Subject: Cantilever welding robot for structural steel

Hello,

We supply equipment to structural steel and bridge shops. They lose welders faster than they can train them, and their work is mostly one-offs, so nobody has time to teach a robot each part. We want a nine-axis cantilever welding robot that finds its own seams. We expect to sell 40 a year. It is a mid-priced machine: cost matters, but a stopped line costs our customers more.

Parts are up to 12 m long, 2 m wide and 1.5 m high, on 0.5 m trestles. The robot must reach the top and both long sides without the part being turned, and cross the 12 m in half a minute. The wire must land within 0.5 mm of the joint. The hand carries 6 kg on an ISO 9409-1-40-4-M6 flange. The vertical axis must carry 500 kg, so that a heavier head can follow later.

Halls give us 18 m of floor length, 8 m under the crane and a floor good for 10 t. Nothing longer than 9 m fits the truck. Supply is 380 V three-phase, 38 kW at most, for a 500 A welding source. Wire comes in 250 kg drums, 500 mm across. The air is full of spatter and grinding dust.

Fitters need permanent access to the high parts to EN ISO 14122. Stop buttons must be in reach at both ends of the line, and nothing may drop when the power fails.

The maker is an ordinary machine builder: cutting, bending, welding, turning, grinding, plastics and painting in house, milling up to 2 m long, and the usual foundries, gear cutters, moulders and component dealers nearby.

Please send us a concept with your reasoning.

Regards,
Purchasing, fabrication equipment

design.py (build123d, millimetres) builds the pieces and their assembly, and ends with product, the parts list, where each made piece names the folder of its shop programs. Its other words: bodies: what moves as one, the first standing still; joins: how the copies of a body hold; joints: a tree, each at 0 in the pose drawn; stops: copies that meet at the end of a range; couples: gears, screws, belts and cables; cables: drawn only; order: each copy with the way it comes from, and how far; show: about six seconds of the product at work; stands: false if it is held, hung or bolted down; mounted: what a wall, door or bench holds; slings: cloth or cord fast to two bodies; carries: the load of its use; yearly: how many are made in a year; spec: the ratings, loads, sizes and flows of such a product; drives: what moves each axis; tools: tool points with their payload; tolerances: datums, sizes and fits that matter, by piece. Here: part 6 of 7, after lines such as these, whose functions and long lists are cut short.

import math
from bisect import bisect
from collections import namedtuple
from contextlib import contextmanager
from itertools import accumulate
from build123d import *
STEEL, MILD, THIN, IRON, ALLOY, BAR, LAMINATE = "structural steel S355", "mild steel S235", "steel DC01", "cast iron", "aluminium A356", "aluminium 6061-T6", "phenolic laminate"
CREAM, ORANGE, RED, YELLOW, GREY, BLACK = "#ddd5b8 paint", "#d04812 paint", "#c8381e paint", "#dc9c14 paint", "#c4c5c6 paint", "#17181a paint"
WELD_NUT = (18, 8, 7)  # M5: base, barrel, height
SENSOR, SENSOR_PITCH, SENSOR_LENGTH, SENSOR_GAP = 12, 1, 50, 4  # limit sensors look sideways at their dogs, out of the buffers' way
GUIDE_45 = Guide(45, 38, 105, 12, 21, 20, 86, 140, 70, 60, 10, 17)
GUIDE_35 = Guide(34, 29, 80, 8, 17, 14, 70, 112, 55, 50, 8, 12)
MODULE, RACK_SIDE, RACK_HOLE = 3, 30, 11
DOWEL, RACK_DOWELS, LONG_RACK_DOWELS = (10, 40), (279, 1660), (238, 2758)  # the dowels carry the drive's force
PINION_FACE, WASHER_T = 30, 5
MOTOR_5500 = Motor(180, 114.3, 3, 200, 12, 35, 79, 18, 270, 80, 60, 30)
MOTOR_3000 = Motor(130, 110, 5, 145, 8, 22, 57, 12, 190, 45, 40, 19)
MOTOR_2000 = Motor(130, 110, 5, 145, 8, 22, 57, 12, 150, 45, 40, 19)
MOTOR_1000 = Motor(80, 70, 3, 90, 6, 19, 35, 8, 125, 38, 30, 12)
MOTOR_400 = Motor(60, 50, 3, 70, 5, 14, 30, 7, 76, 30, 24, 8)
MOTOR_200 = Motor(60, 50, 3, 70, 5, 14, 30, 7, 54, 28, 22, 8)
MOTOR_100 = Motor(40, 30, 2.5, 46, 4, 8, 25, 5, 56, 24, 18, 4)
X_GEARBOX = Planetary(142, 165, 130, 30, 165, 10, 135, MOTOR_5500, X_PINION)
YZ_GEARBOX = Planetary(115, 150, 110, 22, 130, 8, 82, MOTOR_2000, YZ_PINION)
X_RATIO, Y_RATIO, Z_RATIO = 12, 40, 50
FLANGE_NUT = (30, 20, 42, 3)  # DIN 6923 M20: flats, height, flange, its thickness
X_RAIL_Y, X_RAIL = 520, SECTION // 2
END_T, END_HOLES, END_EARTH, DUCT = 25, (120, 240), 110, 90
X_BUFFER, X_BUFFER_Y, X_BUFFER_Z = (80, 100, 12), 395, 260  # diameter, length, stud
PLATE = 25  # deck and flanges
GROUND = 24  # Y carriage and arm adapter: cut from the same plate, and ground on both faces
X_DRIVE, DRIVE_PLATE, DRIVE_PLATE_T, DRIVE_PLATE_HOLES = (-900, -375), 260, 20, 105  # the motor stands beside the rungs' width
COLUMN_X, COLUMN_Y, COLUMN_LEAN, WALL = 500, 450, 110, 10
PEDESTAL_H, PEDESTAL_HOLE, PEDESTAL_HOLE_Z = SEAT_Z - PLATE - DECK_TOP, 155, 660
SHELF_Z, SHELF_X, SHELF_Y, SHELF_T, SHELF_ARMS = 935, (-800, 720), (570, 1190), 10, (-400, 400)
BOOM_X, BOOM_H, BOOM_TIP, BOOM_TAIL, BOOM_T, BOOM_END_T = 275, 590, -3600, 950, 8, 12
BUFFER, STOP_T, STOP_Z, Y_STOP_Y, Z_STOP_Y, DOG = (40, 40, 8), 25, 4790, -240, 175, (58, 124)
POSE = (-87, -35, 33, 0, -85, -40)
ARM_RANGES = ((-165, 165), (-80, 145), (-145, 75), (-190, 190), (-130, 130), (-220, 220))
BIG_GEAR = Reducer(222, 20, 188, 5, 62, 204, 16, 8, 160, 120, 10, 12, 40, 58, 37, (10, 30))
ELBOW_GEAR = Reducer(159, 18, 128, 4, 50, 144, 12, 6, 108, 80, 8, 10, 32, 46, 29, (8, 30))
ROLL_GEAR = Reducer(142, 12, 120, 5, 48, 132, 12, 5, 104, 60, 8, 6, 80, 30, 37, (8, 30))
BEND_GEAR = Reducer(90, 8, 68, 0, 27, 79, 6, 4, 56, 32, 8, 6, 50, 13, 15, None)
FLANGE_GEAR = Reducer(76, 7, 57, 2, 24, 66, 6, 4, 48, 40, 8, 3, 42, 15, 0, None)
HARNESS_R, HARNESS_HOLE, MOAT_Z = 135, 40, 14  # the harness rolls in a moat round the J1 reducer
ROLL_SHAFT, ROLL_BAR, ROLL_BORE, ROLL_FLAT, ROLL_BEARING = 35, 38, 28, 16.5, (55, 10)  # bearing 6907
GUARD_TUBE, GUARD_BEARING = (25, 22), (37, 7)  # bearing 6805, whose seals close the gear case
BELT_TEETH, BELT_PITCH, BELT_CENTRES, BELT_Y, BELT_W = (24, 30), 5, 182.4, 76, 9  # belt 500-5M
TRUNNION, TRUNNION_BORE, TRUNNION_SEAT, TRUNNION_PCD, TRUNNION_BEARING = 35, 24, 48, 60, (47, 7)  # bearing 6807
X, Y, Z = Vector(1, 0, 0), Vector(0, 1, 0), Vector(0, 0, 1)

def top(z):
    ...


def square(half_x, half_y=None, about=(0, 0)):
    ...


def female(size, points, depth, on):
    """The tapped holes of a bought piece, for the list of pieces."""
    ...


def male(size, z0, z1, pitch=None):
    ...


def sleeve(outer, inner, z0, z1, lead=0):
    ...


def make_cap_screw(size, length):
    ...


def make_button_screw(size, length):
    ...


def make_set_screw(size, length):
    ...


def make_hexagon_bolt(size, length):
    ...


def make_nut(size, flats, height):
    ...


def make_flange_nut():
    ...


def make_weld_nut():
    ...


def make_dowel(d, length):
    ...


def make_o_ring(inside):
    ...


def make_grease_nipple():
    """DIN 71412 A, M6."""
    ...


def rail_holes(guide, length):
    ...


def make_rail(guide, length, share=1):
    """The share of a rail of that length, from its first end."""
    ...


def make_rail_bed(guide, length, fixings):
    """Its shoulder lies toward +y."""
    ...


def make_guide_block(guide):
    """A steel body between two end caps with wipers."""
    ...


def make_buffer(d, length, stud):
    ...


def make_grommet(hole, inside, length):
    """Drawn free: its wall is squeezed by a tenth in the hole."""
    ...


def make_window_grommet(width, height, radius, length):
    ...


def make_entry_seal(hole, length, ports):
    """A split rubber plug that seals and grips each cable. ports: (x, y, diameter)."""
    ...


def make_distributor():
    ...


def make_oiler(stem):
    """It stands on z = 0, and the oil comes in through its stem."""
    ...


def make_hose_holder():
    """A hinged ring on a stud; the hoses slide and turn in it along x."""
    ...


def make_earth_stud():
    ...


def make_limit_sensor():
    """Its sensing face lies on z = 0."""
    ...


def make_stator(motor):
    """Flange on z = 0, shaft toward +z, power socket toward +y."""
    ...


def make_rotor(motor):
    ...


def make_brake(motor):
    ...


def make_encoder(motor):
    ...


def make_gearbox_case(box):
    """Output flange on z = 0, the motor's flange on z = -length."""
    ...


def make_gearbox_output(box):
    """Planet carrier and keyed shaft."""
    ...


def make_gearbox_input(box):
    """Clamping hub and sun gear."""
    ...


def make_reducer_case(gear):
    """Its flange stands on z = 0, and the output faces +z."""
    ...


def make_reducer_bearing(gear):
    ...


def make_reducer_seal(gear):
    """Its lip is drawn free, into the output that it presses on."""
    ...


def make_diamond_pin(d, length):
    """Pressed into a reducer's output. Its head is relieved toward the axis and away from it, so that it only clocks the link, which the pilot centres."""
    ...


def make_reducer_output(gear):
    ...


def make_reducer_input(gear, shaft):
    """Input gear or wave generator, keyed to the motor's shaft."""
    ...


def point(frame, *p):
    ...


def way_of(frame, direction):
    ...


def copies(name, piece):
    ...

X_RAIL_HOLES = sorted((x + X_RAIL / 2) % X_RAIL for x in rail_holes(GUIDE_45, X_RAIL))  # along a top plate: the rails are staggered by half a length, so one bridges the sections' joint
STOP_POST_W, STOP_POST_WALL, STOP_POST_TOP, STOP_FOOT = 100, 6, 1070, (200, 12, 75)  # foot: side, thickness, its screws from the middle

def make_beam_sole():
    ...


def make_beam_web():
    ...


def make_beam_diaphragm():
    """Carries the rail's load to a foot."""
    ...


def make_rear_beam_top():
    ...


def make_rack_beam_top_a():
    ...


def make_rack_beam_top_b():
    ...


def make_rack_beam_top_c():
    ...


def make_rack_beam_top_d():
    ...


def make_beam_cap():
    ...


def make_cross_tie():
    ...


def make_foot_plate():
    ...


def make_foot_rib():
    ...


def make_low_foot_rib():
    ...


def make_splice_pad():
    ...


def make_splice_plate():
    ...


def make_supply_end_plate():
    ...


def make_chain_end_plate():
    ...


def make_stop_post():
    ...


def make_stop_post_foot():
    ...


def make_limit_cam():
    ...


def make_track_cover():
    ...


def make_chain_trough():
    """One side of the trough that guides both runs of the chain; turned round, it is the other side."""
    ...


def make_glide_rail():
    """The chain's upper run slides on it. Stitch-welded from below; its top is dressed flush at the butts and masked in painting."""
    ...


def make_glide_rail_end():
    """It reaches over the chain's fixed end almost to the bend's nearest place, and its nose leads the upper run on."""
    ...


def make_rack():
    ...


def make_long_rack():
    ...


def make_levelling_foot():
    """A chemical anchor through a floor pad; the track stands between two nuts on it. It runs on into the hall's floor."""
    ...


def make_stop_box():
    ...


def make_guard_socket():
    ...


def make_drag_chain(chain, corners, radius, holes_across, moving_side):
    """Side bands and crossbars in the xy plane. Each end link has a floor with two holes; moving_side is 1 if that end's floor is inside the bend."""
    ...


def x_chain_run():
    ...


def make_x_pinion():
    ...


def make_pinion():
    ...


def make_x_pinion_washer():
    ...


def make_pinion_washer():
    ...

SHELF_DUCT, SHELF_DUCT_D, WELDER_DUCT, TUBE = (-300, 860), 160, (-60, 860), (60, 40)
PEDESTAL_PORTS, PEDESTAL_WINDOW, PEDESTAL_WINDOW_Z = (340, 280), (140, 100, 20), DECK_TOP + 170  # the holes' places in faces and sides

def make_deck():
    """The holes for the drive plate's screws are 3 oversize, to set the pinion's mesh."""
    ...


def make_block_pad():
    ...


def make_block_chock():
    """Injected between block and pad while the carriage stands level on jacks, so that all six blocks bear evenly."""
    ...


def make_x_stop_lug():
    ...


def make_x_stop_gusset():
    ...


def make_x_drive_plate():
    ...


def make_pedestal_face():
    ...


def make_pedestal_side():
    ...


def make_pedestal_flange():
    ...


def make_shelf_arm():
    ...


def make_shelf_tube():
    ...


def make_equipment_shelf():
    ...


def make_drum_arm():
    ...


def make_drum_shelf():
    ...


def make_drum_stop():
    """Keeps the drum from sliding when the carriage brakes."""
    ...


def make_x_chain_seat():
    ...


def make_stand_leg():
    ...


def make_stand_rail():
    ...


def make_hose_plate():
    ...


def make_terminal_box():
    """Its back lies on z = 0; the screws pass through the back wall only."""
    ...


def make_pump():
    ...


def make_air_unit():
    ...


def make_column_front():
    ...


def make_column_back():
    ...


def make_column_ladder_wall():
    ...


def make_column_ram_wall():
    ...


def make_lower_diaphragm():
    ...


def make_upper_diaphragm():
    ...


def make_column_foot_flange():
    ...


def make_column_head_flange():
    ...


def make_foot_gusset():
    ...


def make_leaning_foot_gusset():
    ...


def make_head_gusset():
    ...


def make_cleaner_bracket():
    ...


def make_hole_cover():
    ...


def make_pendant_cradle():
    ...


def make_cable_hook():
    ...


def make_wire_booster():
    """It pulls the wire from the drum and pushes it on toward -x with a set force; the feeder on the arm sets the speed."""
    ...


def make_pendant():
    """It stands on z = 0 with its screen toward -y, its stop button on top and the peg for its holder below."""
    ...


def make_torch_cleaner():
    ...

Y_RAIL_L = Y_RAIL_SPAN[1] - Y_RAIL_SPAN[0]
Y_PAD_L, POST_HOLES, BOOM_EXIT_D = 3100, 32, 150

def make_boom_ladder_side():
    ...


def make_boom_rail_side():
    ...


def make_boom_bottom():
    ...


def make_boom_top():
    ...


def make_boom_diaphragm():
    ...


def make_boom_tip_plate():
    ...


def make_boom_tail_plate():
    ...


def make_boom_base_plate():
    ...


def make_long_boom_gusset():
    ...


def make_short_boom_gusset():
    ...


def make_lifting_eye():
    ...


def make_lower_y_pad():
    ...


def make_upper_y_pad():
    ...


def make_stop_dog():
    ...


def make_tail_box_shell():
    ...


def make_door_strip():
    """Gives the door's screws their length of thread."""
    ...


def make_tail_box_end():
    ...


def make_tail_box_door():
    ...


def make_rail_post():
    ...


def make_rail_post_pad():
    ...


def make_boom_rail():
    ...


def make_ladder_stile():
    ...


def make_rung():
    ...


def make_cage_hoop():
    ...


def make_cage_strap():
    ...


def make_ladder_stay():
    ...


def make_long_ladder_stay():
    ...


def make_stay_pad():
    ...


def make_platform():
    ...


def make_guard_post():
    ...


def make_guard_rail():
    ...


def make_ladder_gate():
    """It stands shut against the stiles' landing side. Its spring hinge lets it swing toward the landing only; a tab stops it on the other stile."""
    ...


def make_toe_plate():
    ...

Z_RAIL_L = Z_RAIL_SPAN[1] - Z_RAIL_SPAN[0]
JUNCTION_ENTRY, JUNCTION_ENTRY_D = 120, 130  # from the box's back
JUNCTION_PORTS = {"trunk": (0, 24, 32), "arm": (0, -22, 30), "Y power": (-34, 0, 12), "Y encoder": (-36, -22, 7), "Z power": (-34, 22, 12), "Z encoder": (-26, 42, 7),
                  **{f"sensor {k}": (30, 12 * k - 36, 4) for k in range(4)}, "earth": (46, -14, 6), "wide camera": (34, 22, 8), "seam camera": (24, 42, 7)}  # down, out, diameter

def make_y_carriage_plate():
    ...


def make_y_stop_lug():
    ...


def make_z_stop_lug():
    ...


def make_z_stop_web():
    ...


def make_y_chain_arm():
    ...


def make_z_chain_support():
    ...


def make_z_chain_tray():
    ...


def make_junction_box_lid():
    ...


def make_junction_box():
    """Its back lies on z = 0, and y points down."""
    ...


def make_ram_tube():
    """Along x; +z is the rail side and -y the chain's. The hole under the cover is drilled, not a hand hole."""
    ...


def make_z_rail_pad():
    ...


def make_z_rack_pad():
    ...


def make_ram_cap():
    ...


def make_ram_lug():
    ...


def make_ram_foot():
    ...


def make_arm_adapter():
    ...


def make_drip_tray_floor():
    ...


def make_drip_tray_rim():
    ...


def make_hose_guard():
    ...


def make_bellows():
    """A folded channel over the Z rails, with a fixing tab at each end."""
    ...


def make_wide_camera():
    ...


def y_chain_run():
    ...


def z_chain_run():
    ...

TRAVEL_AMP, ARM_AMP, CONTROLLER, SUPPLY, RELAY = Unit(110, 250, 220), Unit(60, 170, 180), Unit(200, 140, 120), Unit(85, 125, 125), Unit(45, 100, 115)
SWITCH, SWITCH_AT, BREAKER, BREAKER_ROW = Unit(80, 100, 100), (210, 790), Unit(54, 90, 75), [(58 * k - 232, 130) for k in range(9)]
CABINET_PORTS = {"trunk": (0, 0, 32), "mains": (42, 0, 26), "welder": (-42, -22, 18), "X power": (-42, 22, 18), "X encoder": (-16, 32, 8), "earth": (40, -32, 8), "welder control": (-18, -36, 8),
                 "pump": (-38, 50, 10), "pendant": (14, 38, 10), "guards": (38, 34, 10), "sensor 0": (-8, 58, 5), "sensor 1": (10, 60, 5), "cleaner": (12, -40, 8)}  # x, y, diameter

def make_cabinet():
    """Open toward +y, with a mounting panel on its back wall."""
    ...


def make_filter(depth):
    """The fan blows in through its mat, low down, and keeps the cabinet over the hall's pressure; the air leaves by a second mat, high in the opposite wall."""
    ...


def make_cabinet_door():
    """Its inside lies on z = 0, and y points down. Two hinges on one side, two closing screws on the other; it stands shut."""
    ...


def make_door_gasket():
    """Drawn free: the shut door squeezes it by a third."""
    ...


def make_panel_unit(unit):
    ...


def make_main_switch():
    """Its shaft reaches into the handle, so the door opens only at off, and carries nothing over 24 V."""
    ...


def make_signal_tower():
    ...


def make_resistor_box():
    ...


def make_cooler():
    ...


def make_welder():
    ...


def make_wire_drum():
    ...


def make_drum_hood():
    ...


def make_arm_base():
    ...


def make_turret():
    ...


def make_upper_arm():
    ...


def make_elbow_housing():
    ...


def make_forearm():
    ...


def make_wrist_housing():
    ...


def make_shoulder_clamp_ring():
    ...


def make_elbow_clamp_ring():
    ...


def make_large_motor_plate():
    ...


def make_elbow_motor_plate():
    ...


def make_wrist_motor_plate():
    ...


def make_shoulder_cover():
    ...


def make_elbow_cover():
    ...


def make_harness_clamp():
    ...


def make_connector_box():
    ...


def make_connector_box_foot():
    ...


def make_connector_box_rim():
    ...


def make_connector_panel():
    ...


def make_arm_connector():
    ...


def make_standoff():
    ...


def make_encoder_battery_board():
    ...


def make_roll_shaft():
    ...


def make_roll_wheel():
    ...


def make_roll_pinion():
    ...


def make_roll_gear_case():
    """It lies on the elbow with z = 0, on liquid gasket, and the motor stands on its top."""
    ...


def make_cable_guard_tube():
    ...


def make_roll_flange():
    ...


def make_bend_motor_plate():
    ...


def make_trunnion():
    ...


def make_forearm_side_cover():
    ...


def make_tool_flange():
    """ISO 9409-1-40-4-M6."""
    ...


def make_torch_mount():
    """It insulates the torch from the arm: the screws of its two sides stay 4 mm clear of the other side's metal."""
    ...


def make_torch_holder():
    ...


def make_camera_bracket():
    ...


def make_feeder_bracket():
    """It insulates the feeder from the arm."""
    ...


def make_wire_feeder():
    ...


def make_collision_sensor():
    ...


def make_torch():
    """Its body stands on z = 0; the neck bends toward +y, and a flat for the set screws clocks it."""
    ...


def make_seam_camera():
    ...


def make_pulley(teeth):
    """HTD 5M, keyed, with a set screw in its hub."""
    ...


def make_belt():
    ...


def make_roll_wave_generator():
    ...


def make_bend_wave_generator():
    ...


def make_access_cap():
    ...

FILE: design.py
if __name__ == "__main__":
    assembly = Compound(children=[
        *copies("Beam sole", make_beam_sole()),  # Beam sole
        *copies("Beam web", make_beam_web()),  # Beam web
        *copies("Beam diaphragm", make_beam_diaphragm()),  # Beam diaphragm
        *copies("Rear beam top", make_rear_beam_top()),  # Rear beam top
        *copies("Rack beam top A", make_rack_beam_top_a()),  # Rack beam top A
        *copies("Rack beam top B", make_rack_beam_top_b()),  # Rack beam top B
        *copies("Rack beam top C", make_rack_beam_top_c()),  # Rack beam top C
        *copies("Rack beam top D", make_rack_beam_top_d()),  # Rack beam top D
        *copies("Beam cap", make_beam_cap()),  # Beam cap
        *copies("Cross tie", make_cross_tie()),  # Cross tie
        *copies("Foot plate", make_foot_plate()),  # Foot plate
        *copies("Foot rib", make_foot_rib()),  # Foot rib
        *copies("Low foot rib", make_low_foot_rib()),  # Low foot rib
        *copies("Splice pad", make_splice_pad()),  # Splice pad
        *copies("Splice plate", make_splice_plate()),  # Splice plate
        *copies("Supply end plate", make_supply_end_plate()),  # Supply end plate
        *copies("Chain end plate", make_chain_end_plate()),  # Chain end plate
        *copies("Stop post", make_stop_post()),  # Stop post
        *copies("Stop post foot", make_stop_post_foot()),  # Stop post foot
        *copies("Limit cam", make_limit_cam()),  # Limit cam
        *copies("Track cover", make_track_cover()),  # Track cover
        *copies("Chain trough", make_chain_trough()),  # Chain trough
        *copies("Glide rail", make_glide_rail()),  # Glide rail
        *copies("Glide rail end", make_glide_rail_end()),  # Glide rail end
        *copies("Rack", make_rack()),  # Rack
        *copies("Long rack", make_long_rack()),  # Long rack
        *copies("X pinion", make_x_pinion()),  # X pinion
        *copies("Pinion", make_pinion()),  # Pinion
        *copies("X pinion washer", make_x_pinion_washer()),  # X pinion washer
        *copies("Pinion washer", make_pinion_washer()),  # Pinion washer
        *copies("Deck", make_deck()),  # Deck
        *copies("Block pad", make_block_pad()),  # Block pad
        *copies("X stop lug", make_x_stop_lug()),  # X stop lug
        *copies("X stop gusset", make_x_stop_gusset()),  # X stop gusset
        *copies("X drive plate", make_x_drive_plate()),  # X drive plate
        *copies("Pedestal face", make_pedestal_face()),  # Pedestal face
        *copies("Pedestal side", make_pedestal_side()),  # Pedestal side
        *copies("Pedestal flange", make_pedestal_flange()),  # Pedestal flange
        *copies("Shelf arm", make_shelf_arm()),  # Shelf arm
        *copies("Shelf tube", make_shelf_tube()),  # Shelf tube
        *copies("Equipment shelf", make_equipment_shelf()),  # Equipment shelf
        *copies("Drum arm", make_drum_arm()),  # Drum arm
        *copies("Drum shelf", make_drum_shelf()),  # Drum shelf
        *copies("Drum stop", make_drum_stop()),  # Drum stop
        *copies("X chain seat", make_x_chain_seat()),  # X chain seat
        *copies("Stand leg", make_stand_leg()),  # Stand leg
        *copies("Stand rail", make_stand_rail()),  # Stand rail
        *copies("Hose plate", make_hose_plate()),  # Hose plate
        *copies("Column front", make_column_front()),  # Column front
        *copies("Column back", make_column_back()),  # Column back
        *copies("Column ladder wall", make_column_ladder_wall()),  # Column ladder wall
        *copies("Column ram wall", make_column_ram_wall()),  # Column ram wall
        *copies("Lower diaphragm", make_lower_diaphragm()),  # Lower diaphragm
        *copies("Upper diaphragm", make_upper_diaphragm()),  # Upper diaphragm
        *copies("Column foot flange", make_column_foot_flange()),  # Column foot flange
        *copies("Column head flange", make_column_head_flange()),  # Column head flange
        *copies("Foot gusset", make_foot_gusset()),  # Foot gusset
        *copies("Leaning foot gusset", make_leaning_foot_gusset()),  # Leaning foot gusset
        *copies("Head gusset", make_head_gusset()),  # Head gusset
        *copies("Cleaner bracket", make_cleaner_bracket()),  # Cleaner bracket
        *copies("Hole cover", make_hole_cover()),  # Hole cover
        *copies("Pendant cradle", make_pendant_cradle()),  # Pendant cradle
        *copies("Cable hook", make_cable_hook()),  # Cable hook
        *copies("Boom ladder side", make_boom_ladder_side()),  # Boom ladder side
        *copies("Boom rail side", make_boom_rail_side()),  # Boom rail side
        *copies("Boom bottom", make_boom_bottom()),  # Boom bottom
        *copies("Boom top", make_boom_top()),  # Boom top
        *copies("Boom diaphragm", make_boom_diaphragm()),  # Boom diaphragm
        *copies("Boom tip plate", make_boom_tip_plate()),  # Boom tip plate
        *copies("Boom tail plate", make_boom_tail_plate()),  # Boom tail plate
        *copies("Boom base plate", make_boom_base_plate()),  # Boom base plate
        *copies("Long boom gusset", make_long_boom_gusset()),  # Long boom gusset
        *copies("Short boom gusset", make_short_boom_gusset()),  # Short boom gusset
        *copies("Lifting eye", make_lifting_eye()),  # Lifting eye
        *copies("Lower Y pad", make_lower_y_pad()),  # Lower Y pad
        *copies("Upper Y pad", make_upper_y_pad()),  # Upper Y pad
        *copies("Stop dog", make_stop_dog()),  # Stop dog
        *copies("Tail box shell", make_tail_box_shell()),  # Tail box shell
        *copies("Door strip", make_door_strip()),  # Door strip
        *copies("Tail box end", make_tail_box_end()),  # Tail box end
        *copies("Tail box door", make_tail_box_door()),  # Tail box door
        *copies("Rail post", make_rail_post()),  # Rail post
        *copies("Rail post pad", make_rail_post_pad()),  # Rail post pad
        *copies("Boom rail", make_boom_rail()),  # Boom rail
        *copies("Ladder stile", make_ladder_stile()),  # Ladder stile
        *copies("Rung", make_rung()),  # Rung
        *copies("Cage hoop", make_cage_hoop()),  # Cage hoop
        *copies("Cage strap", make_cage_strap()),  # Cage strap
        *copies("Ladder stay", make_ladder_stay()),  # Ladder stay
        *copies("Long ladder stay", make_long_ladder_stay()),  # Long ladder stay
        *copies("Stay pad", make_stay_pad()),  # Stay pad
        *copies("Platform", make_platform()),  # Platform
        *copies("Guard post", make_guard_post()),  # Guard post
        *copies("Guard rail", make_guard_rail()),  # Guard rail
        *copies("Toe plate", make_toe_plate()),  # Toe plate
        *copies("Y carriage plate", make_y_carriage_plate()),  # Y carriage plate
        *copies("Y stop lug", make_y_stop_lug()),  # Y stop lug
        *copies("Z stop lug", make_z_stop_lug()),  # Z stop lug
        *copies("Z stop web", make_z_stop_web()),  # Z stop web
        *copies("Y chain arm", make_y_chain_arm()),  # Y chain arm
        *copies("Z chain support", make_z_chain_support()),  # Z chain support
        *copies("Z chain tray", make_z_chain_tray()),  # Z chain tray
        *copies("Junction box lid", make_junction_box_lid()),  # Junction box lid
        *copies("Ram tube", make_ram_tube()),  # Ram tube
        *copies("Z rail pad", make_z_rail_pad()),  # Z rail pad
        *copies("Z rack pad", make_z_rack_pad()),  # Z rack pad
        *copies("Ram cap", make_ram_cap()),  # Ram cap
        *copies("Ram lug", make_ram_lug()),  # Ram lug
        *copies("Ram foot", make_ram_foot()),  # Ram foot
        *copies("Arm adapter", make_arm_adapter()),  # Arm adapter
        *copies("Drip tray floor", make_drip_tray_floor()),  # Drip tray floor
        *copies("Drip tray rim", make_drip_tray_rim()),  # Drip tray rim
        *copies("Hose guard", make_hose_guard()),  # Hose guard
        *copies("Arm base", make_arm_base()),  # Arm base
        *copies("Turret", make_turret()),  # Turret
        *copies("Upper arm", make_upper_arm()),  # Upper arm
        *copies("Elbow housing", make_elbow_housing()),  # Elbow housing
        *copies("Forearm", make_forearm()),  # Forearm
        *copies("Wrist housing", make_wrist_housing()),  # Wrist housing
        *copies("Large motor plate", make_large_motor_plate()),  # Large motor plate
        *copies("Elbow motor plate", make_elbow_motor_plate()),  # Elbow motor plate
        *copies("Wrist motor plate", make_wrist_motor_plate()),  # Wrist motor plate
        *copies("Shoulder cover", make_shoulder_cover()),  # Shoulder cover
        *copies("Elbow cover", make_elbow_cover()),  # Elbow cover
        *copies("Shoulder clamp ring", make_shoulder_clamp_ring()),  # Shoulder clamp ring
        *copies("Elbow clamp ring", make_elbow_clamp_ring()),  # Elbow clamp ring
        *copies("Harness clamp", make_harness_clamp()),  # Harness clamp
        *copies("Connector box", make_connector_box()),  # Connector box
        *copies("Connector box foot", make_connector_box_foot()),  # Connector box foot
        *copies("Connector box rim", make_connector_box_rim()),  # Connector box rim
        *copies("Connector panel", make_connector_panel()),  # Connector panel
        *copies("Encoder battery board", make_encoder_battery_board()),  # Encoder battery board
        *copies("Roll shaft", make_roll_shaft()),  # Roll shaft
        *copies("Roll wheel", make_roll_wheel()),  # Roll wheel
        *copies("Roll pinion", make_roll_pinion()),  # Roll pinion
        *copies("Roll gear case", make_roll_gear_case()),  # Roll gear case
        *copies("Cable guard tube", make_cable_guard_tube()),  # Cable guard tube
        *copies("Roll flange", make_roll_flange()),  # Roll flange
        *copies("Bend motor plate", make_bend_motor_plate()),  # Bend motor plate
        *copies("Trunnion", make_trunnion()),  # Trunnion
        *copies("Forearm side cover", make_forearm_side_cover()),  # Forearm side cover
        *copies("Tool flange", make_tool_flange()),  # Tool flange
        *copies("Torch mount", make_torch_mount()),  # Torch mount
        *copies("Torch holder", make_torch_holder()),  # Torch holder
        *copies("Camera bracket", make_camera_bracket()),  # Camera bracket
        *copies("Feeder bracket", make_feeder_bracket()),  # Feeder bracket
        *copies("Levelling foot", make_levelling_foot()),  # Levelling foot
        *copies("Nut M20", make_flange_nut()),  # Nut M20
        *copies("Weld nut M5", make_weld_nut()),  # Weld nut M5
        *copies("Rack dowel", make_dowel(*DOWEL)),  # Rack dowel
        *copies("Duct grommet", make_grommet(DUCT, DUCT - 8, PLATE)),  # Duct grommet
        *copies("X rail", make_rail(GUIDE_45, X_RAIL)),  # X rail
        *copies("X end rail", make_rail(GUIDE_45, X_RAIL, 0.5)),  # X end rail
        *copies("X rail bed", make_rail_bed(GUIDE_45, X_RAIL, X_RAIL_HOLES)),  # X rail bed
        *copies("Block chock", make_block_chock()),  # Block chock
        *copies("X guide block", make_guide_block(GUIDE_45)),  # X guide block
        *copies("Earth stud", make_earth_stud()),  # Earth stud
        *copies("X buffer", make_buffer(*X_BUFFER)),  # X buffer
        *copies("Floor screw", make_hexagon_bolt(12, STOP_FOOT[1])),  # Floor screw
        *copies("Stop button box", make_stop_box()),  # Stop button box
        *copies("Guard socket", make_guard_socket()),  # Guard socket
        *copies("X drag chain", make_drag_chain(*x_chain_run(), 60, 1)),  # X drag chain
        *copies("Motor stator 5.5 kW", make_stator(MOTOR_5500)),  # Motor stator 5.5 kW
        *copies("Motor rotor 5.5 kW", make_rotor(MOTOR_5500)),  # Motor rotor 5.5 kW
        *copies("Motor brake 5.5 kW", make_brake(MOTOR_5500)),  # Motor brake 5.5 kW
        *copies("Motor encoder 5.5 kW", make_encoder(MOTOR_5500)),  # Motor encoder 5.5 kW
        *copies("Motor stator 3 kW", make_stator(MOTOR_3000)),  # Motor stator 3 kW
        *copies("Motor rotor 3 kW", make_rotor(MOTOR_3000)),  # Motor rotor 3 kW
        *copies("Motor brake 3 kW", make_brake(MOTOR_3000)),  # Motor brake 3 kW
        *copies("Motor encoder 3 kW", make_encoder(MOTOR_3000)),  # Motor encoder 3 kW
        *copies("Motor stator 2 kW", make_stator(MOTOR_2000)),  # Motor stator 2 kW
        *copies("Motor rotor 2 kW", make_rotor(MOTOR_2000)),  # Motor rotor 2 kW
        *copies("Motor brake 2 kW", make_brake(MOTOR_2000)),  # Motor brake 2 kW
        *copies("Motor encoder 2 kW", make_encoder(MOTOR_2000)),  # Motor encoder 2 kW
        *copies("X reducer case", make_gearbox_case(X_GEARBOX)),  # X reducer case
        *copies("X reducer output", make_gearbox_output(X_GEARBOX)),  # X reducer output
        *copies("X reducer input", make_gearbox_input(X_GEARBOX)),  # X reducer input
        *copies("Y reducer case", make_gearbox_case(YZ_GEARBOX)),  # Y reducer case
        *copies("Y reducer output", make_gearbox_output(YZ_GEARBOX)),  # Y reducer output
        *copies("Y reducer input", make_gearbox_input(YZ_GEARBOX)),  # Y reducer input
        *copies("Z reducer case", make_gearbox_case(YZ_GEARBOX)),  # Z reducer case
        *copies("Z reducer output", make_gearbox_output(YZ_GEARBOX)),  # Z reducer output
        *copies("Z reducer input", make_gearbox_input(YZ_GEARBOX)),  # Z reducer input
        *copies("Limit sensor", make_limit_sensor()),  # Limit sensor
        *copies("Sensor lock nut", make_nut(SENSOR, 18, 6)),  # Sensor lock nut
        *copies("Drive plate washer", sleeve(30, 17, 0, 3)),  # Drive plate washer
        *copies("Terminal box", make_terminal_box()),  # Terminal box
        *copies("Lubrication pump", make_pump()),  # Lubrication pump
        *copies("Oil distributor", make_distributor()),  # Oil distributor
        *copies("Felt oiler", make_oiler(YZ_GEARBOX.reach - GROUND - PINION_FACE)),  # Felt oiler
        *copies("Long felt oiler", make_oiler(X_GEARBOX.reach - DRIVE_PLATE_T - PINION_FACE)),  # Long felt oiler
        *copies("Air unit", make_air_unit()),  # Air unit
        *copies("Column grommet", make_grommet(50, 42, WALL)),  # Column grommet
        *copies("Pedestal grommet", make_grommet(PEDESTAL_HOLE, PEDESTAL_HOLE - 8, WALL)),  # Pedestal grommet
        *copies("Window grommet", make_window_grommet(*PEDESTAL_WINDOW, WALL)),  # Window grommet
        *copies("Shelf grommet", make_grommet(80, 72, SHELF_T)),  # Shelf grommet
        *copies("Teach pendant", make_pendant()),  # Teach pendant
        *copies("Torch cleaner", make_torch_cleaner()),  # Torch cleaner
        *copies("Wire booster", make_wire_booster()),  # Wire booster
        *copies("Boom grommet", make_grommet(BOOM_EXIT_D, BOOM_EXIT_D - 10, BOOM_T)),  # Boom grommet
        *copies("Ladder gate", make_ladder_gate()),  # Ladder gate
        *copies("Y rail", make_rail(GUIDE_35, Y_RAIL_L)),  # Y rail
        *copies("Y rail bed", make_rail_bed(GUIDE_35, Y_RAIL_L, rail_holes(GUIDE_35, Y_RAIL_L))),  # Y rail bed
        *copies("Y guide block", make_guide_block(GUIDE_35)),  # Y guide block
        *copies("Z guide block", make_guide_block(GUIDE_35)),  # Z guide block
        *copies("Z rail", make_rail(GUIDE_35, Z_RAIL_L)),  # Z rail
        *copies("Z rail bed", make_rail_bed(GUIDE_35, Z_RAIL_L, rail_holes(GUIDE_35, Z_RAIL_L))),  # Z rail bed
        *copies("Buffer", make_buffer(*BUFFER)),  # Buffer
        *copies("Earth nut", make_nut(8, 13, 6.8)),  # Earth nut
        *copies("Junction box", make_junction_box()),  # Junction box
        *copies("Junction box entry seal", make_entry_seal(JUNCTION_ENTRY_D, 6, [(down, -out, d) for down, out, d in JUNCTION_PORTS.values()])),  # Junction box entry seal
        *copies("Bellows", make_bellows()),  # Bellows
        *copies("Wide camera", make_wide_camera()),  # Wide camera
        *copies("Y drag chain", make_drag_chain(*y_chain_run(), 45, 1)),  # Y drag chain
        *copies("Z drag chain", make_drag_chain(*z_chain_run(), 45, -1)),  # Z drag chain
        *copies("Cabinet", make_cabinet()),  # Cabinet
        *copies("Filter fan", make_filter(60)),  # Filter fan
        *copies("Outlet filter", make_filter(20)),  # Outlet filter
        *copies("Cabinet door", make_cabinet_door()),  # Cabinet door
        *copies("Door gasket", make_door_gasket()),  # Door gasket
        *copies("Cabinet entry seal", make_entry_seal(SHELF_DUCT_D, SHELF_T + 4, CABINET_PORTS.values())),  # Cabinet entry seal
        *copies("Travel servo drive", make_panel_unit(TRAVEL_AMP)),  # Travel servo drive
        *copies("Arm servo drive", make_panel_unit(ARM_AMP)),  # Arm servo drive
        *copies("Motion controller", make_panel_unit(CONTROLLER)),  # Motion controller
        *copies("Power supply", make_panel_unit(SUPPLY)),  # Power supply
        *copies("Main contactor", make_panel_unit(SUPPLY)),  # Main contactor
        *copies("Safety relay", make_panel_unit(RELAY)),  # Safety relay
        *copies("Main switch", make_main_switch()),  # Main switch
        *copies("Breaker 40 A", make_panel_unit(BREAKER)),  # Breaker 40 A
        *copies("Breaker 32 A", make_panel_unit(BREAKER)),  # Breaker 32 A
        *copies("Breaker 16 A", make_panel_unit(BREAKER)),  # Breaker 16 A
        *copies("Breaker 4 A", make_panel_unit(BREAKER)),  # Breaker 4 A
        *copies("Pump starter", make_panel_unit(BREAKER)),  # Pump starter
        *copies("Circuit protector", make_panel_unit(BREAKER)),  # Circuit protector
        *copies("Encoder battery", make_panel_unit(BREAKER)),  # Encoder battery
        *copies("Signal tower", make_signal_tower()),  # Signal tower
        *copies("Resistor box", make_resistor_box()),  # Resistor box
        *copies("Water cooler", make_cooler()),  # Water cooler
        *copies("Welding power source", make_welder()),  # Welding power source
        *copies("Wire drum", make_wire_drum()),  # Wire drum
        *copies("Drum hood", make_drum_hood()),  # Drum hood
        *copies("Motor stator 1 kW", make_stator(MOTOR_1000)),  # Motor stator 1 kW
        *copies("Motor rotor 1 kW", make_rotor(MOTOR_1000)),  # Motor rotor 1 kW
        *copies("Motor brake 1 kW", make_brake(MOTOR_1000)),  # Motor brake 1 kW
        *copies("Motor encoder 1 kW", make_encoder(MOTOR_1000)),  # Motor encoder 1 kW
        *copies("Motor stator 400 W", make_stator(MOTOR_400)),  # Motor stator 400 W
        *copies("Motor rotor 400 W", make_rotor(MOTOR_400)),  # Motor rotor 400 W
        *copies("Motor brake 400 W", make_brake(MOTOR_400)),  # Motor brake 400 W
        *copies("Motor encoder 400 W", make_encoder(MOTOR_400)),  # Motor encoder 400 W
        *copies("Motor stator 200 W", make_stator(MOTOR_200)),  # Motor stator 200 W
        *copies("Motor rotor 200 W", make_rotor(MOTOR_200)),  # Motor rotor 200 W
        *copies("Motor brake 200 W", make_brake(MOTOR_200)),  # Motor brake 200 W
        *copies("Motor encoder 200 W", make_encoder(MOTOR_200)),  # Motor encoder 200 W
        *copies("Motor stator 100 W", make_stator(MOTOR_100)),  # Motor stator 100 W
        *copies("Motor rotor 100 W", make_rotor(MOTOR_100)),  # Motor rotor 100 W
        *copies("Motor brake 100 W", make_brake(MOTOR_100)),  # Motor brake 100 W
        *copies("Motor encoder 100 W", make_encoder(MOTOR_100)),  # Motor encoder 100 W
        *copies("Large reducer case", make_reducer_case(BIG_GEAR)),  # Large reducer case
        *copies("Large reducer bearing", make_reducer_bearing(BIG_GEAR)),  # Large reducer bearing
        *copies("Large reducer seal", make_reducer_seal(BIG_GEAR)),  # Large reducer seal
        *copies("Large reducer output", make_reducer_output(BIG_GEAR)),  # Large reducer output
        *copies("Large reducer input", make_reducer_input(BIG_GEAR, MOTOR_2000.shaft)),  # Large reducer input
        *copies("Elbow reducer case", make_reducer_case(ELBOW_GEAR)),  # Elbow reducer case
        *copies("Elbow reducer bearing", make_reducer_bearing(ELBOW_GEAR)),  # Elbow reducer bearing
        *copies("Elbow reducer seal", make_reducer_seal(ELBOW_GEAR)),  # Elbow reducer seal
        *copies("Elbow reducer output", make_reducer_output(ELBOW_GEAR)),  # Elbow reducer output
        *copies("Elbow reducer input", make_reducer_input(ELBOW_GEAR, MOTOR_1000.shaft)),  # Elbow reducer input
        *copies("Roll reducer case", make_reducer_case(ROLL_GEAR)),  # Roll reducer case
        *copies("Roll reducer bearing", make_reducer_bearing(ROLL_GEAR)),  # Roll reducer bearing
        *copies("Roll reducer seal", make_reducer_seal(ROLL_GEAR)),  # Roll reducer seal
        *copies("Roll reducer output", make_reducer_output(ROLL_GEAR)),  # Roll reducer output
        *copies("Roll reducer input", make_roll_wave_generator()),  # Roll reducer input
        *copies("Bend reducer case", make_reducer_case(BEND_GEAR)),  # Bend reducer case
        *copies("Bend reducer bearing", make_reducer_bearing(BEND_GEAR)),  # Bend reducer bearing
        *copies("Bend reducer seal", make_reducer_seal(BEND_GEAR)),  # Bend reducer seal
        *copies("Bend reducer output", make_reducer_output(BEND_GEAR)),  # Bend reducer output
        *copies("Bend reducer input", make_bend_wave_generator()),  # Bend reducer input
        *copies("Flange reducer case", make_reducer_case(FLANGE_GEAR)),  # Flange reducer case
        *copies("Flange reducer bearing", make_reducer_bearing(FLANGE_GEAR)),  # Flange reducer bearing
        *copies("Flange reducer seal", make_reducer_seal(FLANGE_GEAR)),  # Flange reducer seal
        *copies("Flange reducer output", make_reducer_output(FLANGE_GEAR)),  # Flange reducer output
        *copies("Flange reducer input", make_reducer_input(FLANGE_GEAR, MOTOR_100.shaft)),  # Flange reducer input

        *copies("Roll bearing outer ring", sleeve(ROLL_BEARING[0], 42.06, 0, ROLL_BEARING[1], 0.3)),  # Roll bearing outer ring
        *copies("Roll bearing inner ring", sleeve(42, ROLL_SHAFT, 0, ROLL_BEARING[1])),  # Roll bearing inner ring
        *copies("Guard tube bearing outer ring", sleeve(GUARD_BEARING[0], 28.86, 0, GUARD_BEARING[1], 0.3)),  # Guard tube bearing outer ring
        *copies("Guard tube bearing inner ring", sleeve(28.8, GUARD_TUBE[0], 0, GUARD_BEARING[1])),  # Guard tube bearing inner ring
        *copies("Wrist bearing outer ring", sleeve(TRUNNION_BEARING[0], 39.06, 0, TRUNNION_BEARING[1], 0.3)),  # Wrist bearing outer ring
        *copies("Wrist bearing inner ring", sleeve(39, TRUNNION, 0, TRUNNION_BEARING[1])),  # Wrist bearing inner ring
        *copies("Motor pulley", make_pulley(BELT_TEETH[0])),  # Motor pulley
        *copies("Reducer pulley", make_pulley(BELT_TEETH[1])),  # Reducer pulley
        *copies("Wrist belt", make_belt()),  # Wrist belt
        *copies("Arm connector", make_arm_connector()),  # Arm connector
        *copies("Board standoff", make_standoff()),  # Board standoff
        *copies("Wire feeder", make_wire_feeder()),  # Wire feeder
        *copies("Hose holder", make_hose_holder()),  # Hose holder
        *copies("Collision sensor", make_collision_sensor()),  # Collision sensor
        *copies("Welding torch", make_torch()),  # Welding torch
        *copies("Seam camera", make_seam_camera()),  # Seam camera
        *copies("Trunnion grommet", make_grommet(TRUNNION_BORE, 18, 28)),  # Trunnion grommet
        *copies("Wrist access cap", make_access_cap()),  # Wrist access cap
        *copies("Harness grommet", make_grommet(HARNESS_HOLE, 30, 20)),  # Harness grommet
        *copies("Flange pin", make_dowel(6, 16)),  # Flange pin
        *copies("Diamond pin 8x30", make_diamond_pin(*ELBOW_GEAR.pin)),  # Diamond pin 8x30
        *copies("Diamond pin 10x30", make_diamond_pin(*BIG_GEAR.pin)),  # Diamond pin 10x30
        *copies("Grease nipple", make_grease_nipple()),  # Grease nipple
        *copies("Grease plug", make_button_screw(6, 10)),  # Grease plug
        *copies("O-ring 50x1.5", make_o_ring(50)),  # O-ring 50x1.5
        *copies("O-ring 57x1.5", make_o_ring(57)),  # O-ring 57x1.5
        *copies("O-ring 70x1.5", make_o_ring(70)),  # O-ring 70x1.5
        *copies("O-ring 110x1.5", make_o_ring(110)),  # O-ring 110x1.5
        *copies("O-ring 128x1.5", make_o_ring(128)),  # O-ring 128x1.5
        *copies("O-ring 188x1.5", make_o_ring(188)),  # O-ring 188x1.5
        *copies("Dowel 6x16", make_dowel(6, 16)),  # Dowel 6x16
        *copies("Dowel 10x40", make_dowel(10, 40)),  # Dowel 10x40
        *copies("Dowel 12x40", make_dowel(12, 40)),  # Dowel 12x40
        *copies("Dowel 16x50", make_dowel(16, 50)),  # Dowel 16x50
        *copies("Bolt M20x50", make_hexagon_bolt(20, 50)),  # Bolt M20x50
        *copies("Button screw M5x8, thread lock", make_button_screw(5, 8)),  # Button screw M5x8, thread lock
        *copies("Button screw M5x10, thread lock", make_button_screw(5, 10)),  # Button screw M5x10, thread lock
        *copies("Button screw M6x10, thread lock", make_button_screw(6, 10)),  # Button screw M6x10, thread lock
        *copies("Button screw M6x12, thread lock", make_button_screw(6, 12)),  # Button screw M6x12, thread lock
        *copies("Button screw M6x25, thread lock", make_button_screw(6, 25)),  # Button screw M6x25, thread lock
        *copies("Screw M3x8, thread lock", make_cap_screw(3, 8)),  # Screw M3x8, thread lock
        *copies("Screw M3x10, thread lock", make_cap_screw(3, 10)),  # Screw M3x10, thread lock
        *copies("Screw M3x12, thread lock", make_cap_screw(3, 12)),  # Screw M3x12, thread lock
        *copies("Screw M4x10, thread lock", make_cap_screw(4, 10)),  # Screw M4x10, thread lock
        *copies("Screw M4x12, thread lock", make_cap_screw(4, 12)),  # Screw M4x12, thread lock
        *copies("Screw M4x16, thread lock", make_cap_screw(4, 16)),  # Screw M4x16, thread lock
        *copies("Screw M4x20, thread lock", make_cap_screw(4, 20)),  # Screw M4x20, thread lock
        *copies("Screw M4x25, thread lock", make_cap_screw(4, 25)),  # Screw M4x25, thread lock
        *copies("Screw M5x8, thread lock", make_cap_screw(5, 8)),  # Screw M5x8, thread lock
        *copies("Screw M5x12, thread lock", make_cap_screw(5, 12)),  # Screw M5x12, thread lock
        *copies("Screw M5x16, thread lock", make_cap_screw(5, 16)),  # Screw M5x16, thread lock
        *copies("Screw M5x20, thread lock", make_cap_screw(5, 20)),  # Screw M5x20, thread lock
        *copies("Screw M5x25, thread lock", make_cap_screw(5, 25)),  # Screw M5x25, thread lock
        *copies("Screw M5x70, thread lock", make_cap_screw(5, 70)),  # Screw M5x70, thread lock
        *copies("Screw M6x16, thread lock", make_cap_screw(6, 16)),  # Screw M6x16, thread lock
        *copies("Screw M6x20, thread lock", make_cap_screw(6, 20)),  # Screw M6x20, thread lock
        *copies("Screw M6x25, thread lock", make_cap_screw(6, 25)),  # Screw M6x25, thread lock
        *copies("Screw M6x30, thread lock", make_cap_screw(6, 30)),  # Screw M6x30, thread lock
        *copies("Screw M6x40, thread lock", make_cap_screw(6, 40)),  # Screw M6x40, thread lock
        *copies("Screw M6x50, thread lock", make_cap_screw(6, 50)),  # Screw M6x50, thread lock
        *copies("Screw M6x75, thread lock", make_cap_screw(6, 75)),  # Screw M6x75, thread lock
        *copies("Screw M8x16, thread lock", make_cap_screw(8, 16)),  # Screw M8x16, thread lock
        *copies("Screw M8x20, thread lock", make_cap_screw(8, 20)),  # Screw M8x20, thread lock
        *copies("Screw M8x25, thread lock", make_cap_screw(8, 25)),  # Screw M8x25, thread lock
        *copies("Screw M8x30, thread lock", make_cap_screw(8, 30)),  # Screw M8x30, thread lock
        *copies("Screw M8x35, thread lock", make_cap_screw(8, 35)),  # Screw M8x35, thread lock
        *copies("Screw M8x40, thread lock", make_cap_screw(8, 40)),  # Screw M8x40, thread lock
        *copies("Screw M8x45, thread lock", make_cap_screw(8, 45)),  # Screw M8x45, thread lock
        *copies("Screw M8x50, thread lock", make_cap_screw(8, 50)),  # Screw M8x50, thread lock
        *copies("Screw M10x16, thread lock", make_cap_screw(10, 16)),  # Screw M10x16, thread lock
        *copies("Screw M10x25, thread lock", make_cap_screw(10, 25)),  # Screw M10x25, thread lock
        *copies("Screw M10x35, thread lock", make_cap_screw(10, 35)),  # Screw M10x35, thread lock
        *copies("Screw M10x40, thread lock", make_cap_screw(10, 40)),  # Screw M10x40, thread lock
        *copies("Screw M10x100, thread lock", make_cap_screw(10, 100)),  # Screw M10x100, thread lock
        *copies("Screw M12x16, thread lock", make_cap_screw(12, 16)),  # Screw M12x16, thread lock
        *copies("Screw M12x25, thread lock", make_cap_screw(12, 25)),  # Screw M12x25, thread lock
        *copies("Screw M12x35, thread lock", make_cap_screw(12, 35)),  # Screw M12x35, thread lock
        *copies("Screw M12x40, thread lock", make_cap_screw(12, 40)),  # Screw M12x40, thread lock
        *copies("Screw M16x45", make_cap_screw(16, 45)),  # Screw M16x45
        *copies("Set screw M4x6, thread lock", make_set_screw(4, 6)),  # Set screw M4x6, thread lock
        *copies("Set screw M4x8, thread lock", make_set_screw(4, 8)),  # Set screw M4x8, thread lock
        *copies("Set screw M8x12, thread lock", make_set_screw(8, 12)),  # Set screw M8x12, thread lock
    ])

EPOXY = "steel-filled epoxy chocking resin, 150 MPa in compression"
SERVO_5500 = "AC servo motor 5.5 kW 380 V, 35 N m, 1500 rpm, 180 frame, with 50 N m brake and absolute encoder"
SERVO_3000 = "AC servo motor 3 kW 380 V, 14.3 N m, 2000 rpm, 130 frame, with 20 N m brake and absolute encoder"
SERVO_2000 = "AC servo motor 2 kW 380 V, 9.55 N m, 2000 rpm (4500 at most), 130 frame, with shaft seal, 16 N m brake and absolute encoder"
SERVO_1000 = "AC servo motor 1 kW, 3.18 N m, 3000 rpm (6000 at most), 80 frame, with shaft seal, 4 N m brake and absolute encoder"
SERVO_400 = "AC servo motor 400 W, 1.27 N m, 3000 rpm (6000 at most), 60 frame, with shaft seal, 1.5 N m brake and absolute encoder"
SERVO_200 = "AC servo motor 200 W, 0.64 N m, 3000 rpm (6000 at most), 60 frame, with 1.3 N m brake and absolute encoder"
SERVO_100 = "AC servo motor 100 W, 0.32 N m, 3000 rpm (6000 at most), 40 frame, with 0.35 N m brake and absolute encoder"
X_PLANETARY, Y_PLANETARY, Z_PLANETARY = (f"two-stage planetary reducer, {frame} frame, {ratio}:1" for frame, ratio in ((142, X_RATIO), (115, Y_RATIO), (115, Z_RATIO)))
LARGE_CYCLOID = "cycloidal reducer 121:1, 222 across, 1000 N m, with angular-contact main bearings and seal"
ELBOW_CYCLOID = "cycloidal reducer 121:1, 159 across, 412 N m, with angular-contact main bearings and seal"
ROLL_WAVE = "hollow strain wave reducer size 32, 50:1, with crossed roller bearing and seal, greased for life"
BEND_WAVE = "strain wave reducer size 20, 80:1, with crossed roller bearing and seal, greased for life"
FLANGE_WAVE = "strain wave reducer size 17, 50:1, with crossed roller bearing and seal, greased for life"


def hinge(name, on, moves, frame, axis=Z, **words):
    return {"name": name, "type": "hinge", "on": on, "moves": moves, "at": point(frame, 0, 0, 0), "axis": way_of(frame, axis), **words}


def arm_joint(k, on, moves, frame, axis):
    return hinge(f"J{k + 1}", on, moves, frame, axis, range=[limit - POSE[k] for limit in ARM_RANGES[k]])


def unit(follows, drive, ratio, name, copy=1):
    return {"follows": follows, "drive": drive, "ratio": ratio, "between": [f"{name} reducer input-{copy}", f"{name} reducer output-{copy}"], "unit": True}


def drive(joint, size, copy, rated, peak, speed):
    return {"joint": joint, "by": [f"Motor stator {size}-{copy}", f"Motor rotor {size}-{copy}"], "rated": rated, "peak": peak, "speed": speed, "brake": True}


def degrees_per_mm(pinion):
    return 360 / (math.pi * MODULE * pinion.teeth)


product = {
    "name": "Nine-axis cantilever welding robot for steel structures",
    "yearly": 40,
    "pieces": {
        "Beam sole": {"folder": "beam_sole", "material": STEEL, "finish": CREAM},
        "Beam web": {"folder": "beam_web", "material": STEEL, "finish": CREAM},
        "Beam diaphragm": {"folder": "beam_diaphragm", "material": STEEL, "finish": CREAM},
        "Rear beam top": {"folder": "rear_beam_top", "material": STEEL, "finish": CREAM},
        "Rack beam top A": {"folder": "rack_beam_top_a", "material": STEEL, "finish": CREAM},
        "Rack beam top B": {"folder": "rack_beam_top_b", "material": STEEL, "finish": CREAM},
        "Rack beam top C": {"folder": "rack_beam_top_c", "material": STEEL, "finish": CREAM},
        "Rack beam top D": {"folder": "rack_beam_top_d", "material": STEEL, "finish": CREAM},
        "Beam cap": {"folder": "beam_cap", "material": STEEL, "finish": CREAM},
        "Cross tie": {"folder": "cross_tie", "material": MILD, "finish": CREAM},
        "Foot plate": {"folder": "foot_plate", "material": STEEL, "finish": CREAM},
        "Foot rib": {"folder": "foot_rib", "material": STEEL, "finish": CREAM},
        "Low foot rib": {"folder": "low_foot_rib", "material": STEEL, "finish": CREAM},
        "Splice pad": {"folder": "splice_pad", "material": MILD, "finish": CREAM},
        "Splice plate": {"folder": "splice_plate", "material": MILD, "finish": BLACK},
        "Supply end plate": {"folder": "supply_end_plate", "material": STEEL, "finish": RED},
        "Chain end plate": {"folder": "chain_end_plate", "material": STEEL, "finish": RED},
        "Stop post": {"folder": "stop_post", "material": MILD, "finish": YELLOW},
        "Stop post foot": {"folder": "stop_post_foot", "material": MILD, "finish": YELLOW},
        "Limit cam": {"folder": "limit_cam", "material": MILD, "finish": CREAM},
        "Track cover": {"folder": "track_cover", "material": THIN, "finish": ORANGE},
        "Chain trough": {"folder": "chain_trough", "material": THIN, "finish": "#55585c paint"},
        "Glide rail": {"folder": "glide_rail", "material": MILD, "finish": "#55585c paint"},
        "Glide rail end": {"folder": "glide_rail_end", "material": MILD, "finish": "#55585c paint"},
        "Rack": {"folder": "rack", "material": "steel C45", "finish": "steel"},
        "Long rack": {"folder": "long_rack", "material": "steel C45", "finish": "steel"},
        "X pinion": {"folder": "x_pinion", "material": "alloy steel 42CrMo4", "finish": "steel"},
        "Pinion": {"folder": "pinion", "material": "alloy steel 42CrMo4", "finish": "steel"},
        "X pinion washer": {"folder": "x_pinion_washer", "material": MILD, "finish": "zinc steel"},
        "Pinion washer": {"folder": "pinion_washer", "material": MILD, "finish": "zinc steel"},
        "Deck": {"folder": "deck", "material": STEEL, "finish": CREAM},
        "Block pad": {"folder": "block_pad", "material": MILD, "finish": CREAM},
        "X stop lug": {"folder": "x_stop_lug", "material": STEEL, "finish": CREAM},
        "X stop gusset": {"folder": "x_stop_gusset", "material": STEEL, "finish": CREAM},
        "X drive plate": {"folder": "x_drive_plate", "material": STEEL, "finish": CREAM},
        "Pedestal face": {"folder": "pedestal_face", "material": STEEL, "finish": CREAM},
        "Pedestal side": {"folder": "pedestal_side", "material": STEEL, "finish": CREAM},
        "Pedestal flange": {"folder": "pedestal_flange", "material": STEEL, "finish": CREAM},
        "Shelf arm": {"folder": "shelf_arm", "material": STEEL, "finish": CREAM},
        "Shelf tube": {"folder": "shelf_tube", "material": MILD, "finish": CREAM},
        "Equipment shelf": {"folder": "equipment_shelf", "material": STEEL, "finish": CREAM},
        "Drum arm": {"folder": "drum_arm", "material": STEEL, "finish": CREAM},
        "Drum shelf": {"folder": "drum_shelf", "material": STEEL, "finish": CREAM},
        "Drum stop": {"folder": "drum_stop", "material": STEEL, "finish": CREAM},
        "X chain seat": {"folder": "x_chain_seat", "material": STEEL, "finish": CREAM},
        "Stand leg": {"folder": "stand_leg", "material": MILD, "finish": CREAM},
        "Stand rail": {"folder": "stand_rail", "material": MILD, "finish": CREAM},
        "Hose plate": {"folder": "hose_plate", "material": THIN, "finish": "#ee5a28 paint"},
        "Column front": {"folder": "column_front", "material": STEEL, "finish": CREAM},
        "Column back": {"folder": "column_back", "material": STEEL, "finish": CREAM},
        "Column ladder wall": {"folder": "column_ladder_wall", "material": STEEL, "finish": CREAM},
        "Column ram wall": {"folder": "column_ram_wall", "material": STEEL, "finish": CREAM},
        "Lower diaphragm": {"folder": "lower_diaphragm", "material": STEEL, "finish": CREAM},
        "Upper diaphragm": {"folder": "upper_diaphragm", "material": STEEL, "finish": CREAM},
        "Column foot flange": {"folder": "column_foot_flange", "material": STEEL, "finish": CREAM},
        "Column head flange": {"folder": "column_head_flange", "material": STEEL, "finish": CREAM},
        "Foot gusset": {"folder": "foot_gusset", "material": STEEL, "finish": CREAM},
        "Leaning foot gusset": {"folder": "leaning_foot_gusset", "material": STEEL, "finish": CREAM},
        "Head gusset": {"folder": "head_gusset", "material": STEEL, "finish": CREAM},
        "Cleaner bracket": {"folder": "cleaner_bracket", "material": STEEL, "finish": "#55585a paint"},
        "Hole cover": {"folder": "hole_cover", "material": THIN, "finish": ORANGE},
        "Pendant cradle": {"folder": "pendant_cradle", "material": THIN, "finish": BLACK},
        "Cable hook": {"folder": "cable_hook", "material": THIN, "finish": BLACK},
        "Boom ladder side": {"folder": "boom_ladder_side", "material": STEEL, "finish": CREAM},
        "Boom rail side": {"folder": "boom_rail_side", "material": STEEL, "finish": CREAM},
        "Boom bottom": {"folder": "boom_bottom", "material": STEEL, "finish": CREAM},
        "Boom top": {"folder": "boom_top", "material": STEEL, "finish": CREAM},
        "Boom diaphragm": {"folder": "boom_diaphragm", "material": STEEL, "finish": CREAM},
        "Boom tip plate": {"folder": "boom_tip_plate", "material": STEEL, "finish": CREAM},
        "Boom tail plate": {"folder": "boom_tail_plate", "material": STEEL, "finish": CREAM},
        "Boom base plate": {"folder": "boom_base_plate", "material": STEEL, "finish": CREAM},
        "Long boom gusset": {"folder": "long_boom_gusset", "material": STEEL, "finish": CREAM},
        "Short boom gusset": {"folder": "short_boom_gusset", "material": STEEL, "finish": CREAM},
        "Lifting eye": {"folder": "lifting_eye", "material": STEEL, "finish": CREAM},
        "Lower Y pad": {"folder": "lower_y_pad", "material": MILD, "finish": CREAM},
        "Upper Y pad": {"folder": "upper_y_pad", "material": MILD, "finish": CREAM},
        "Stop dog": {"folder": "stop_dog", "material": STEEL, "finish": CREAM},
        "Tail box shell": {"folder": "tail_box_shell", "material": MILD, "finish": CREAM},
        "Door strip": {"folder": "door_strip", "material": MILD, "finish": CREAM},
        "Tail box end": {"folder": "tail_box_end", "material": MILD, "finish": CREAM},
        "Tail box door": {"folder": "tail_box_door", "material": THIN, "finish": CREAM},
        "Rail post": {"folder": "rail_post", "material": MILD, "finish": YELLOW},
        "Rail post pad": {"folder": "rail_post_pad", "material": MILD, "finish": YELLOW},
        "Boom rail": {"folder": "boom_rail", "material": MILD, "finish": YELLOW},
        "Ladder stile": {"folder": "ladder_stile", "material": MILD, "finish": YELLOW},
        "Rung": {"folder": "rung", "material": MILD, "finish": YELLOW},
        "Cage hoop": {"folder": "cage_hoop", "material": MILD, "finish": YELLOW},
        "Cage strap": {"folder": "cage_strap", "material": MILD, "finish": YELLOW},
        "Ladder stay": {"folder": "ladder_stay", "material": MILD, "finish": YELLOW},
        "Long ladder stay": {"folder": "long_ladder_stay", "material": MILD, "finish": YELLOW},
        "Stay pad": {"folder": "stay_pad", "material": MILD, "finish": YELLOW},
        "Platform": {"folder": "platform", "material": MILD, "finish": "#a87410 paint"},
        "Guard post": {"folder": "guard_post", "material": MILD, "finish": YELLOW},
        "Guard rail": {"folder": "guard_rail", "material": MILD, "finish": YELLOW},
        "Toe plate": {"folder": "toe_plate", "material": MILD, "finish": YELLOW},
        "Y carriage plate": {"folder": "y_carriage_plate", "material": STEEL, "finish": CREAM},
        "Y stop lug": {"folder": "y_stop_lug", "material": STEEL, "finish": CREAM},
        "Z stop lug": {"folder": "z_stop_lug", "material": STEEL, "finish": CREAM},
        "Z stop web": {"folder": "z_stop_web", "material": STEEL, "finish": CREAM},
        "Y chain arm": {"folder": "y_chain_arm", "material": MILD, "finish": RED},
        "Z chain support": {"folder": "z_chain_support", "material": THIN, "finish": "#dc5a40 paint"},
        "Z chain tray": {"folder": "z_chain_tray", "material": THIN, "finish": RED},
        "Junction box lid": {"folder": "junction_box_lid", "material": THIN, "finish": "#d8382a paint"},
        "Ram tube": {"folder": "ram_tube", "material": STEEL, "finish": CREAM},
        "Z rail pad": {"folder": "z_rail_pad", "material": MILD, "finish": CREAM},
        "Z rack pad": {"folder": "z_rack_pad", "material": MILD, "finish": CREAM},
        "Ram cap": {"folder": "ram_cap", "material": STEEL, "finish": CREAM},
        "Ram lug": {"folder": "ram_lug", "material": STEEL, "finish": CREAM},
        "Ram foot": {"folder": "ram_foot", "material": STEEL, "finish": CREAM},
        "Arm adapter": {"folder": "arm_adapter", "material": STEEL, "finish": "#d6d2c4 paint"},
        "Drip tray floor": {"folder": "drip_tray_floor", "material": THIN, "finish": GREY},
        "Drip tray rim": {"folder": "drip_tray_rim", "material": THIN, "finish": GREY},
        "Hose guard": {"folder": "hose_guard", "material": THIN, "finish": CREAM},
        "Arm base": {"folder": "arm_base", "material": IRON, "finish": ORANGE},
        "Turret": {"folder": "turret", "material": IRON, "finish": ORANGE},
        "Upper arm": {"folder": "upper_arm", "material": ALLOY, "finish": ORANGE},
        "Elbow housing": {"folder": "elbow_housing", "material": ALLOY, "finish": ORANGE},
        "Forearm": {"folder": "forearm", "material": ALLOY, "finish": ORANGE},
        "Wrist housing": {"folder": "wrist_housing", "material": ALLOY, "finish": ORANGE},
        "Large motor plate": {"folder": "large_motor_plate", "material": BAR, "finish": ORANGE},
        "Elbow motor plate": {"folder": "elbow_motor_plate", "material": BAR, "finish": ORANGE},
        "Wrist motor plate": {"folder": "wrist_motor_plate", "material": BAR, "finish": "black anodised aluminium"},
        "Shoulder cover": {"folder": "shoulder_cover", "material": "aluminium 5052-H32", "finish": ORANGE},
        "Elbow cover": {"folder": "elbow_cover", "material": "aluminium 5052-H32", "finish": ORANGE},
        "Shoulder clamp ring": {"folder": "shoulder_clamp_ring", "material": STEEL, "finish": "blackened steel"},
        "Elbow clamp ring": {"folder": "elbow_clamp_ring", "material": STEEL, "finish": "blackened steel"},
        "Harness clamp": {"folder": "harness_clamp", "material": "stainless steel 304", "finish": "steel"},
        "Connector box": {"folder": "connector_box", "material": MILD, "finish": BLACK},
        "Connector box foot": {"folder": "connector_box_foot", "material": MILD, "finish": BLACK},
        "Connector box rim": {"folder": "connector_box_rim", "material": MILD, "finish": ORANGE},
        "Connector panel": {"folder": "connector_panel", "material": MILD, "finish": ORANGE},
        "Encoder battery board": {"folder": "encoder_battery_board", "material": "FR4", "finish": "green"},
        "Roll shaft": {"folder": "roll_shaft", "material": "steel C45", "finish": "blackened steel"},
        "Roll wheel": {"folder": "roll_wheel", "material": "alloy steel 42CrMo4", "finish": "steel"},
        "Roll pinion": {"folder": "roll_pinion", "material": "alloy steel 42CrMo4", "finish": "steel"},
        "Roll gear case": {"folder": "roll_gear_case", "material": BAR, "finish": ORANGE},
        "Cable guard tube": {"folder": "cable_guard_tube", "material": "stainless steel 304", "finish": "steel"},
        "Roll flange": {"folder": "roll_flange", "material": BAR, "finish": ORANGE},
        "Bend motor plate": {"folder": "bend_motor_plate", "material": "aluminium 5052-H32", "finish": "aluminium"},
        "Trunnion": {"folder": "trunnion", "material": "steel C45", "finish": "blackened steel"},
        "Forearm side cover": {"folder": "forearm_side_cover", "material": "PA12", "finish": ORANGE},
        "Tool flange": {"folder": "tool_flange", "material": "steel C45", "finish": "blackened steel"},
        "Torch mount": {"folder": "torch_mount", "material": LAMINATE, "finish": "#2a1c14 plastic"},
        "Torch holder": {"folder": "torch_holder", "material": BAR, "finish": "aluminium"},
        "Camera bracket": {"folder": "camera_bracket", "material": "aluminium 5052-H32", "finish": "aluminium"},
        "Feeder bracket": {"folder": "feeder_bracket", "material": LAMINATE, "finish": "#2a1c14 plastic"},
        "Levelling foot": {"bought": "chemical anchor stud M20 with floor pad", "finish": "blackened steel", "material": "steel", "grams": 1100, "threads": male(20, 11, 185)},
        "Nut M20": {"bought": "hexagon flange nut M20, DIN 6923", "finish": "blackened steel", "material": "steel", "grams": 85, "threads": female(20, [(0, 0)], FLANGE_NUT[1], top(FLANGE_NUT[1]))},
        "Weld nut M5": {"bought": "round-base weld nut M5", "finish": "steel", "material": "steel", "grams": 4, "threads": female(5, [(0, 0)], WELD_NUT[2], top(WELD_NUT[2]))},
        "Rack dowel": {"bought": "ISO2338 10x40", "finish": "steel"},
        "Duct grommet": {"bought": "cable grommet for a 90 hole", "finish": "black rubber", "material": "rubber", "grams": 40},
        "X rail": {"bought": "linear guide size 45, profile rail 3750 long", "finish": "steel", "material": "steel", "grams": 39000},
        "X end rail": {"bought": "linear guide size 45, profile rail 1875 long", "finish": "steel", "material": "steel", "grams": 19500},
        "X rail bed": {"bought": EPOXY, "finish": "dark grey plastic", "material": "resin", "grams": 2000},
        "Block chock": {"bought": EPOXY, "finish": "dark grey plastic", "material": "resin", "grams": 30},
        "X guide block": {"bought": "linear guide size 45, block HGH45CA", "finish": "steel", "material": "steel", "grams": 2730, "threads": female(10, square(30), 17, top(70))},
        "Earth stud": {"bought": "earth stud M8 with cable lug", "finish": "brass", "material": "brass", "grams": 25, "threads": male(8, 0, -9)},
        "X buffer": {"bought": "polyurethane buffer 80 x 100 with M12 stud", "finish": "black rubber", "material": "TPU", "grams": 420, "threads": male(12, 0, -15)},
        "Floor screw": {"bought": "concrete screw 12 x 100 with hexagon head", "finish": "zinc steel", "material": "steel", "grams": 27},  # without the length in the floor, which isn't drawn
        "Stop button box": {"bought": "two-channel emergency stop button 24 V in a box", "finish": "#e8c020 plastic", "material": "PC", "grams": 220},
        "Guard socket": {"bought": "keyed 10-pole socket 24 V in a surface housing, with plug", "finish": "#b4b6b8 paint", "material": "aluminium", "grams": 320},
        "X drag chain": {"bought": "drag chain 200 x 70, R200, with glide shoes and end brackets", "finish": "black plastic", "material": "PA6", "grams": 34000},
        "Motor stator 5.5 kW": {"bought": SERVO_5500, "finish": BLACK, "material": "steel", "grams": 19000},
        "Motor rotor 5.5 kW": {"bought": SERVO_5500, "finish": "steel", "material": "steel", "grams": 9000},
        "Motor brake 5.5 kW": {"bought": SERVO_5500, "finish": BLACK, "material": "steel", "grams": 5500},
        "Motor encoder 5.5 kW": {"bought": SERVO_5500, "finish": BLACK, "material": "aluminium", "grams": 900},
        "Motor stator 3 kW": {"bought": SERVO_3000, "finish": BLACK, "material": "steel", "grams": 7500},
        "Motor rotor 3 kW": {"bought": SERVO_3000, "finish": "steel", "material": "steel", "grams": 3400},
        "Motor brake 3 kW": {"bought": SERVO_3000, "finish": BLACK, "material": "steel", "grams": 1900},
        "Motor encoder 3 kW": {"bought": SERVO_3000, "finish": BLACK, "material": "aluminium", "grams": 400},
        "Motor stator 2 kW": {"bought": SERVO_2000, "finish": BLACK, "material": "steel", "grams": 5600},
        "Motor rotor 2 kW": {"bought": SERVO_2000, "finish": "steel", "material": "steel", "grams": 2600},
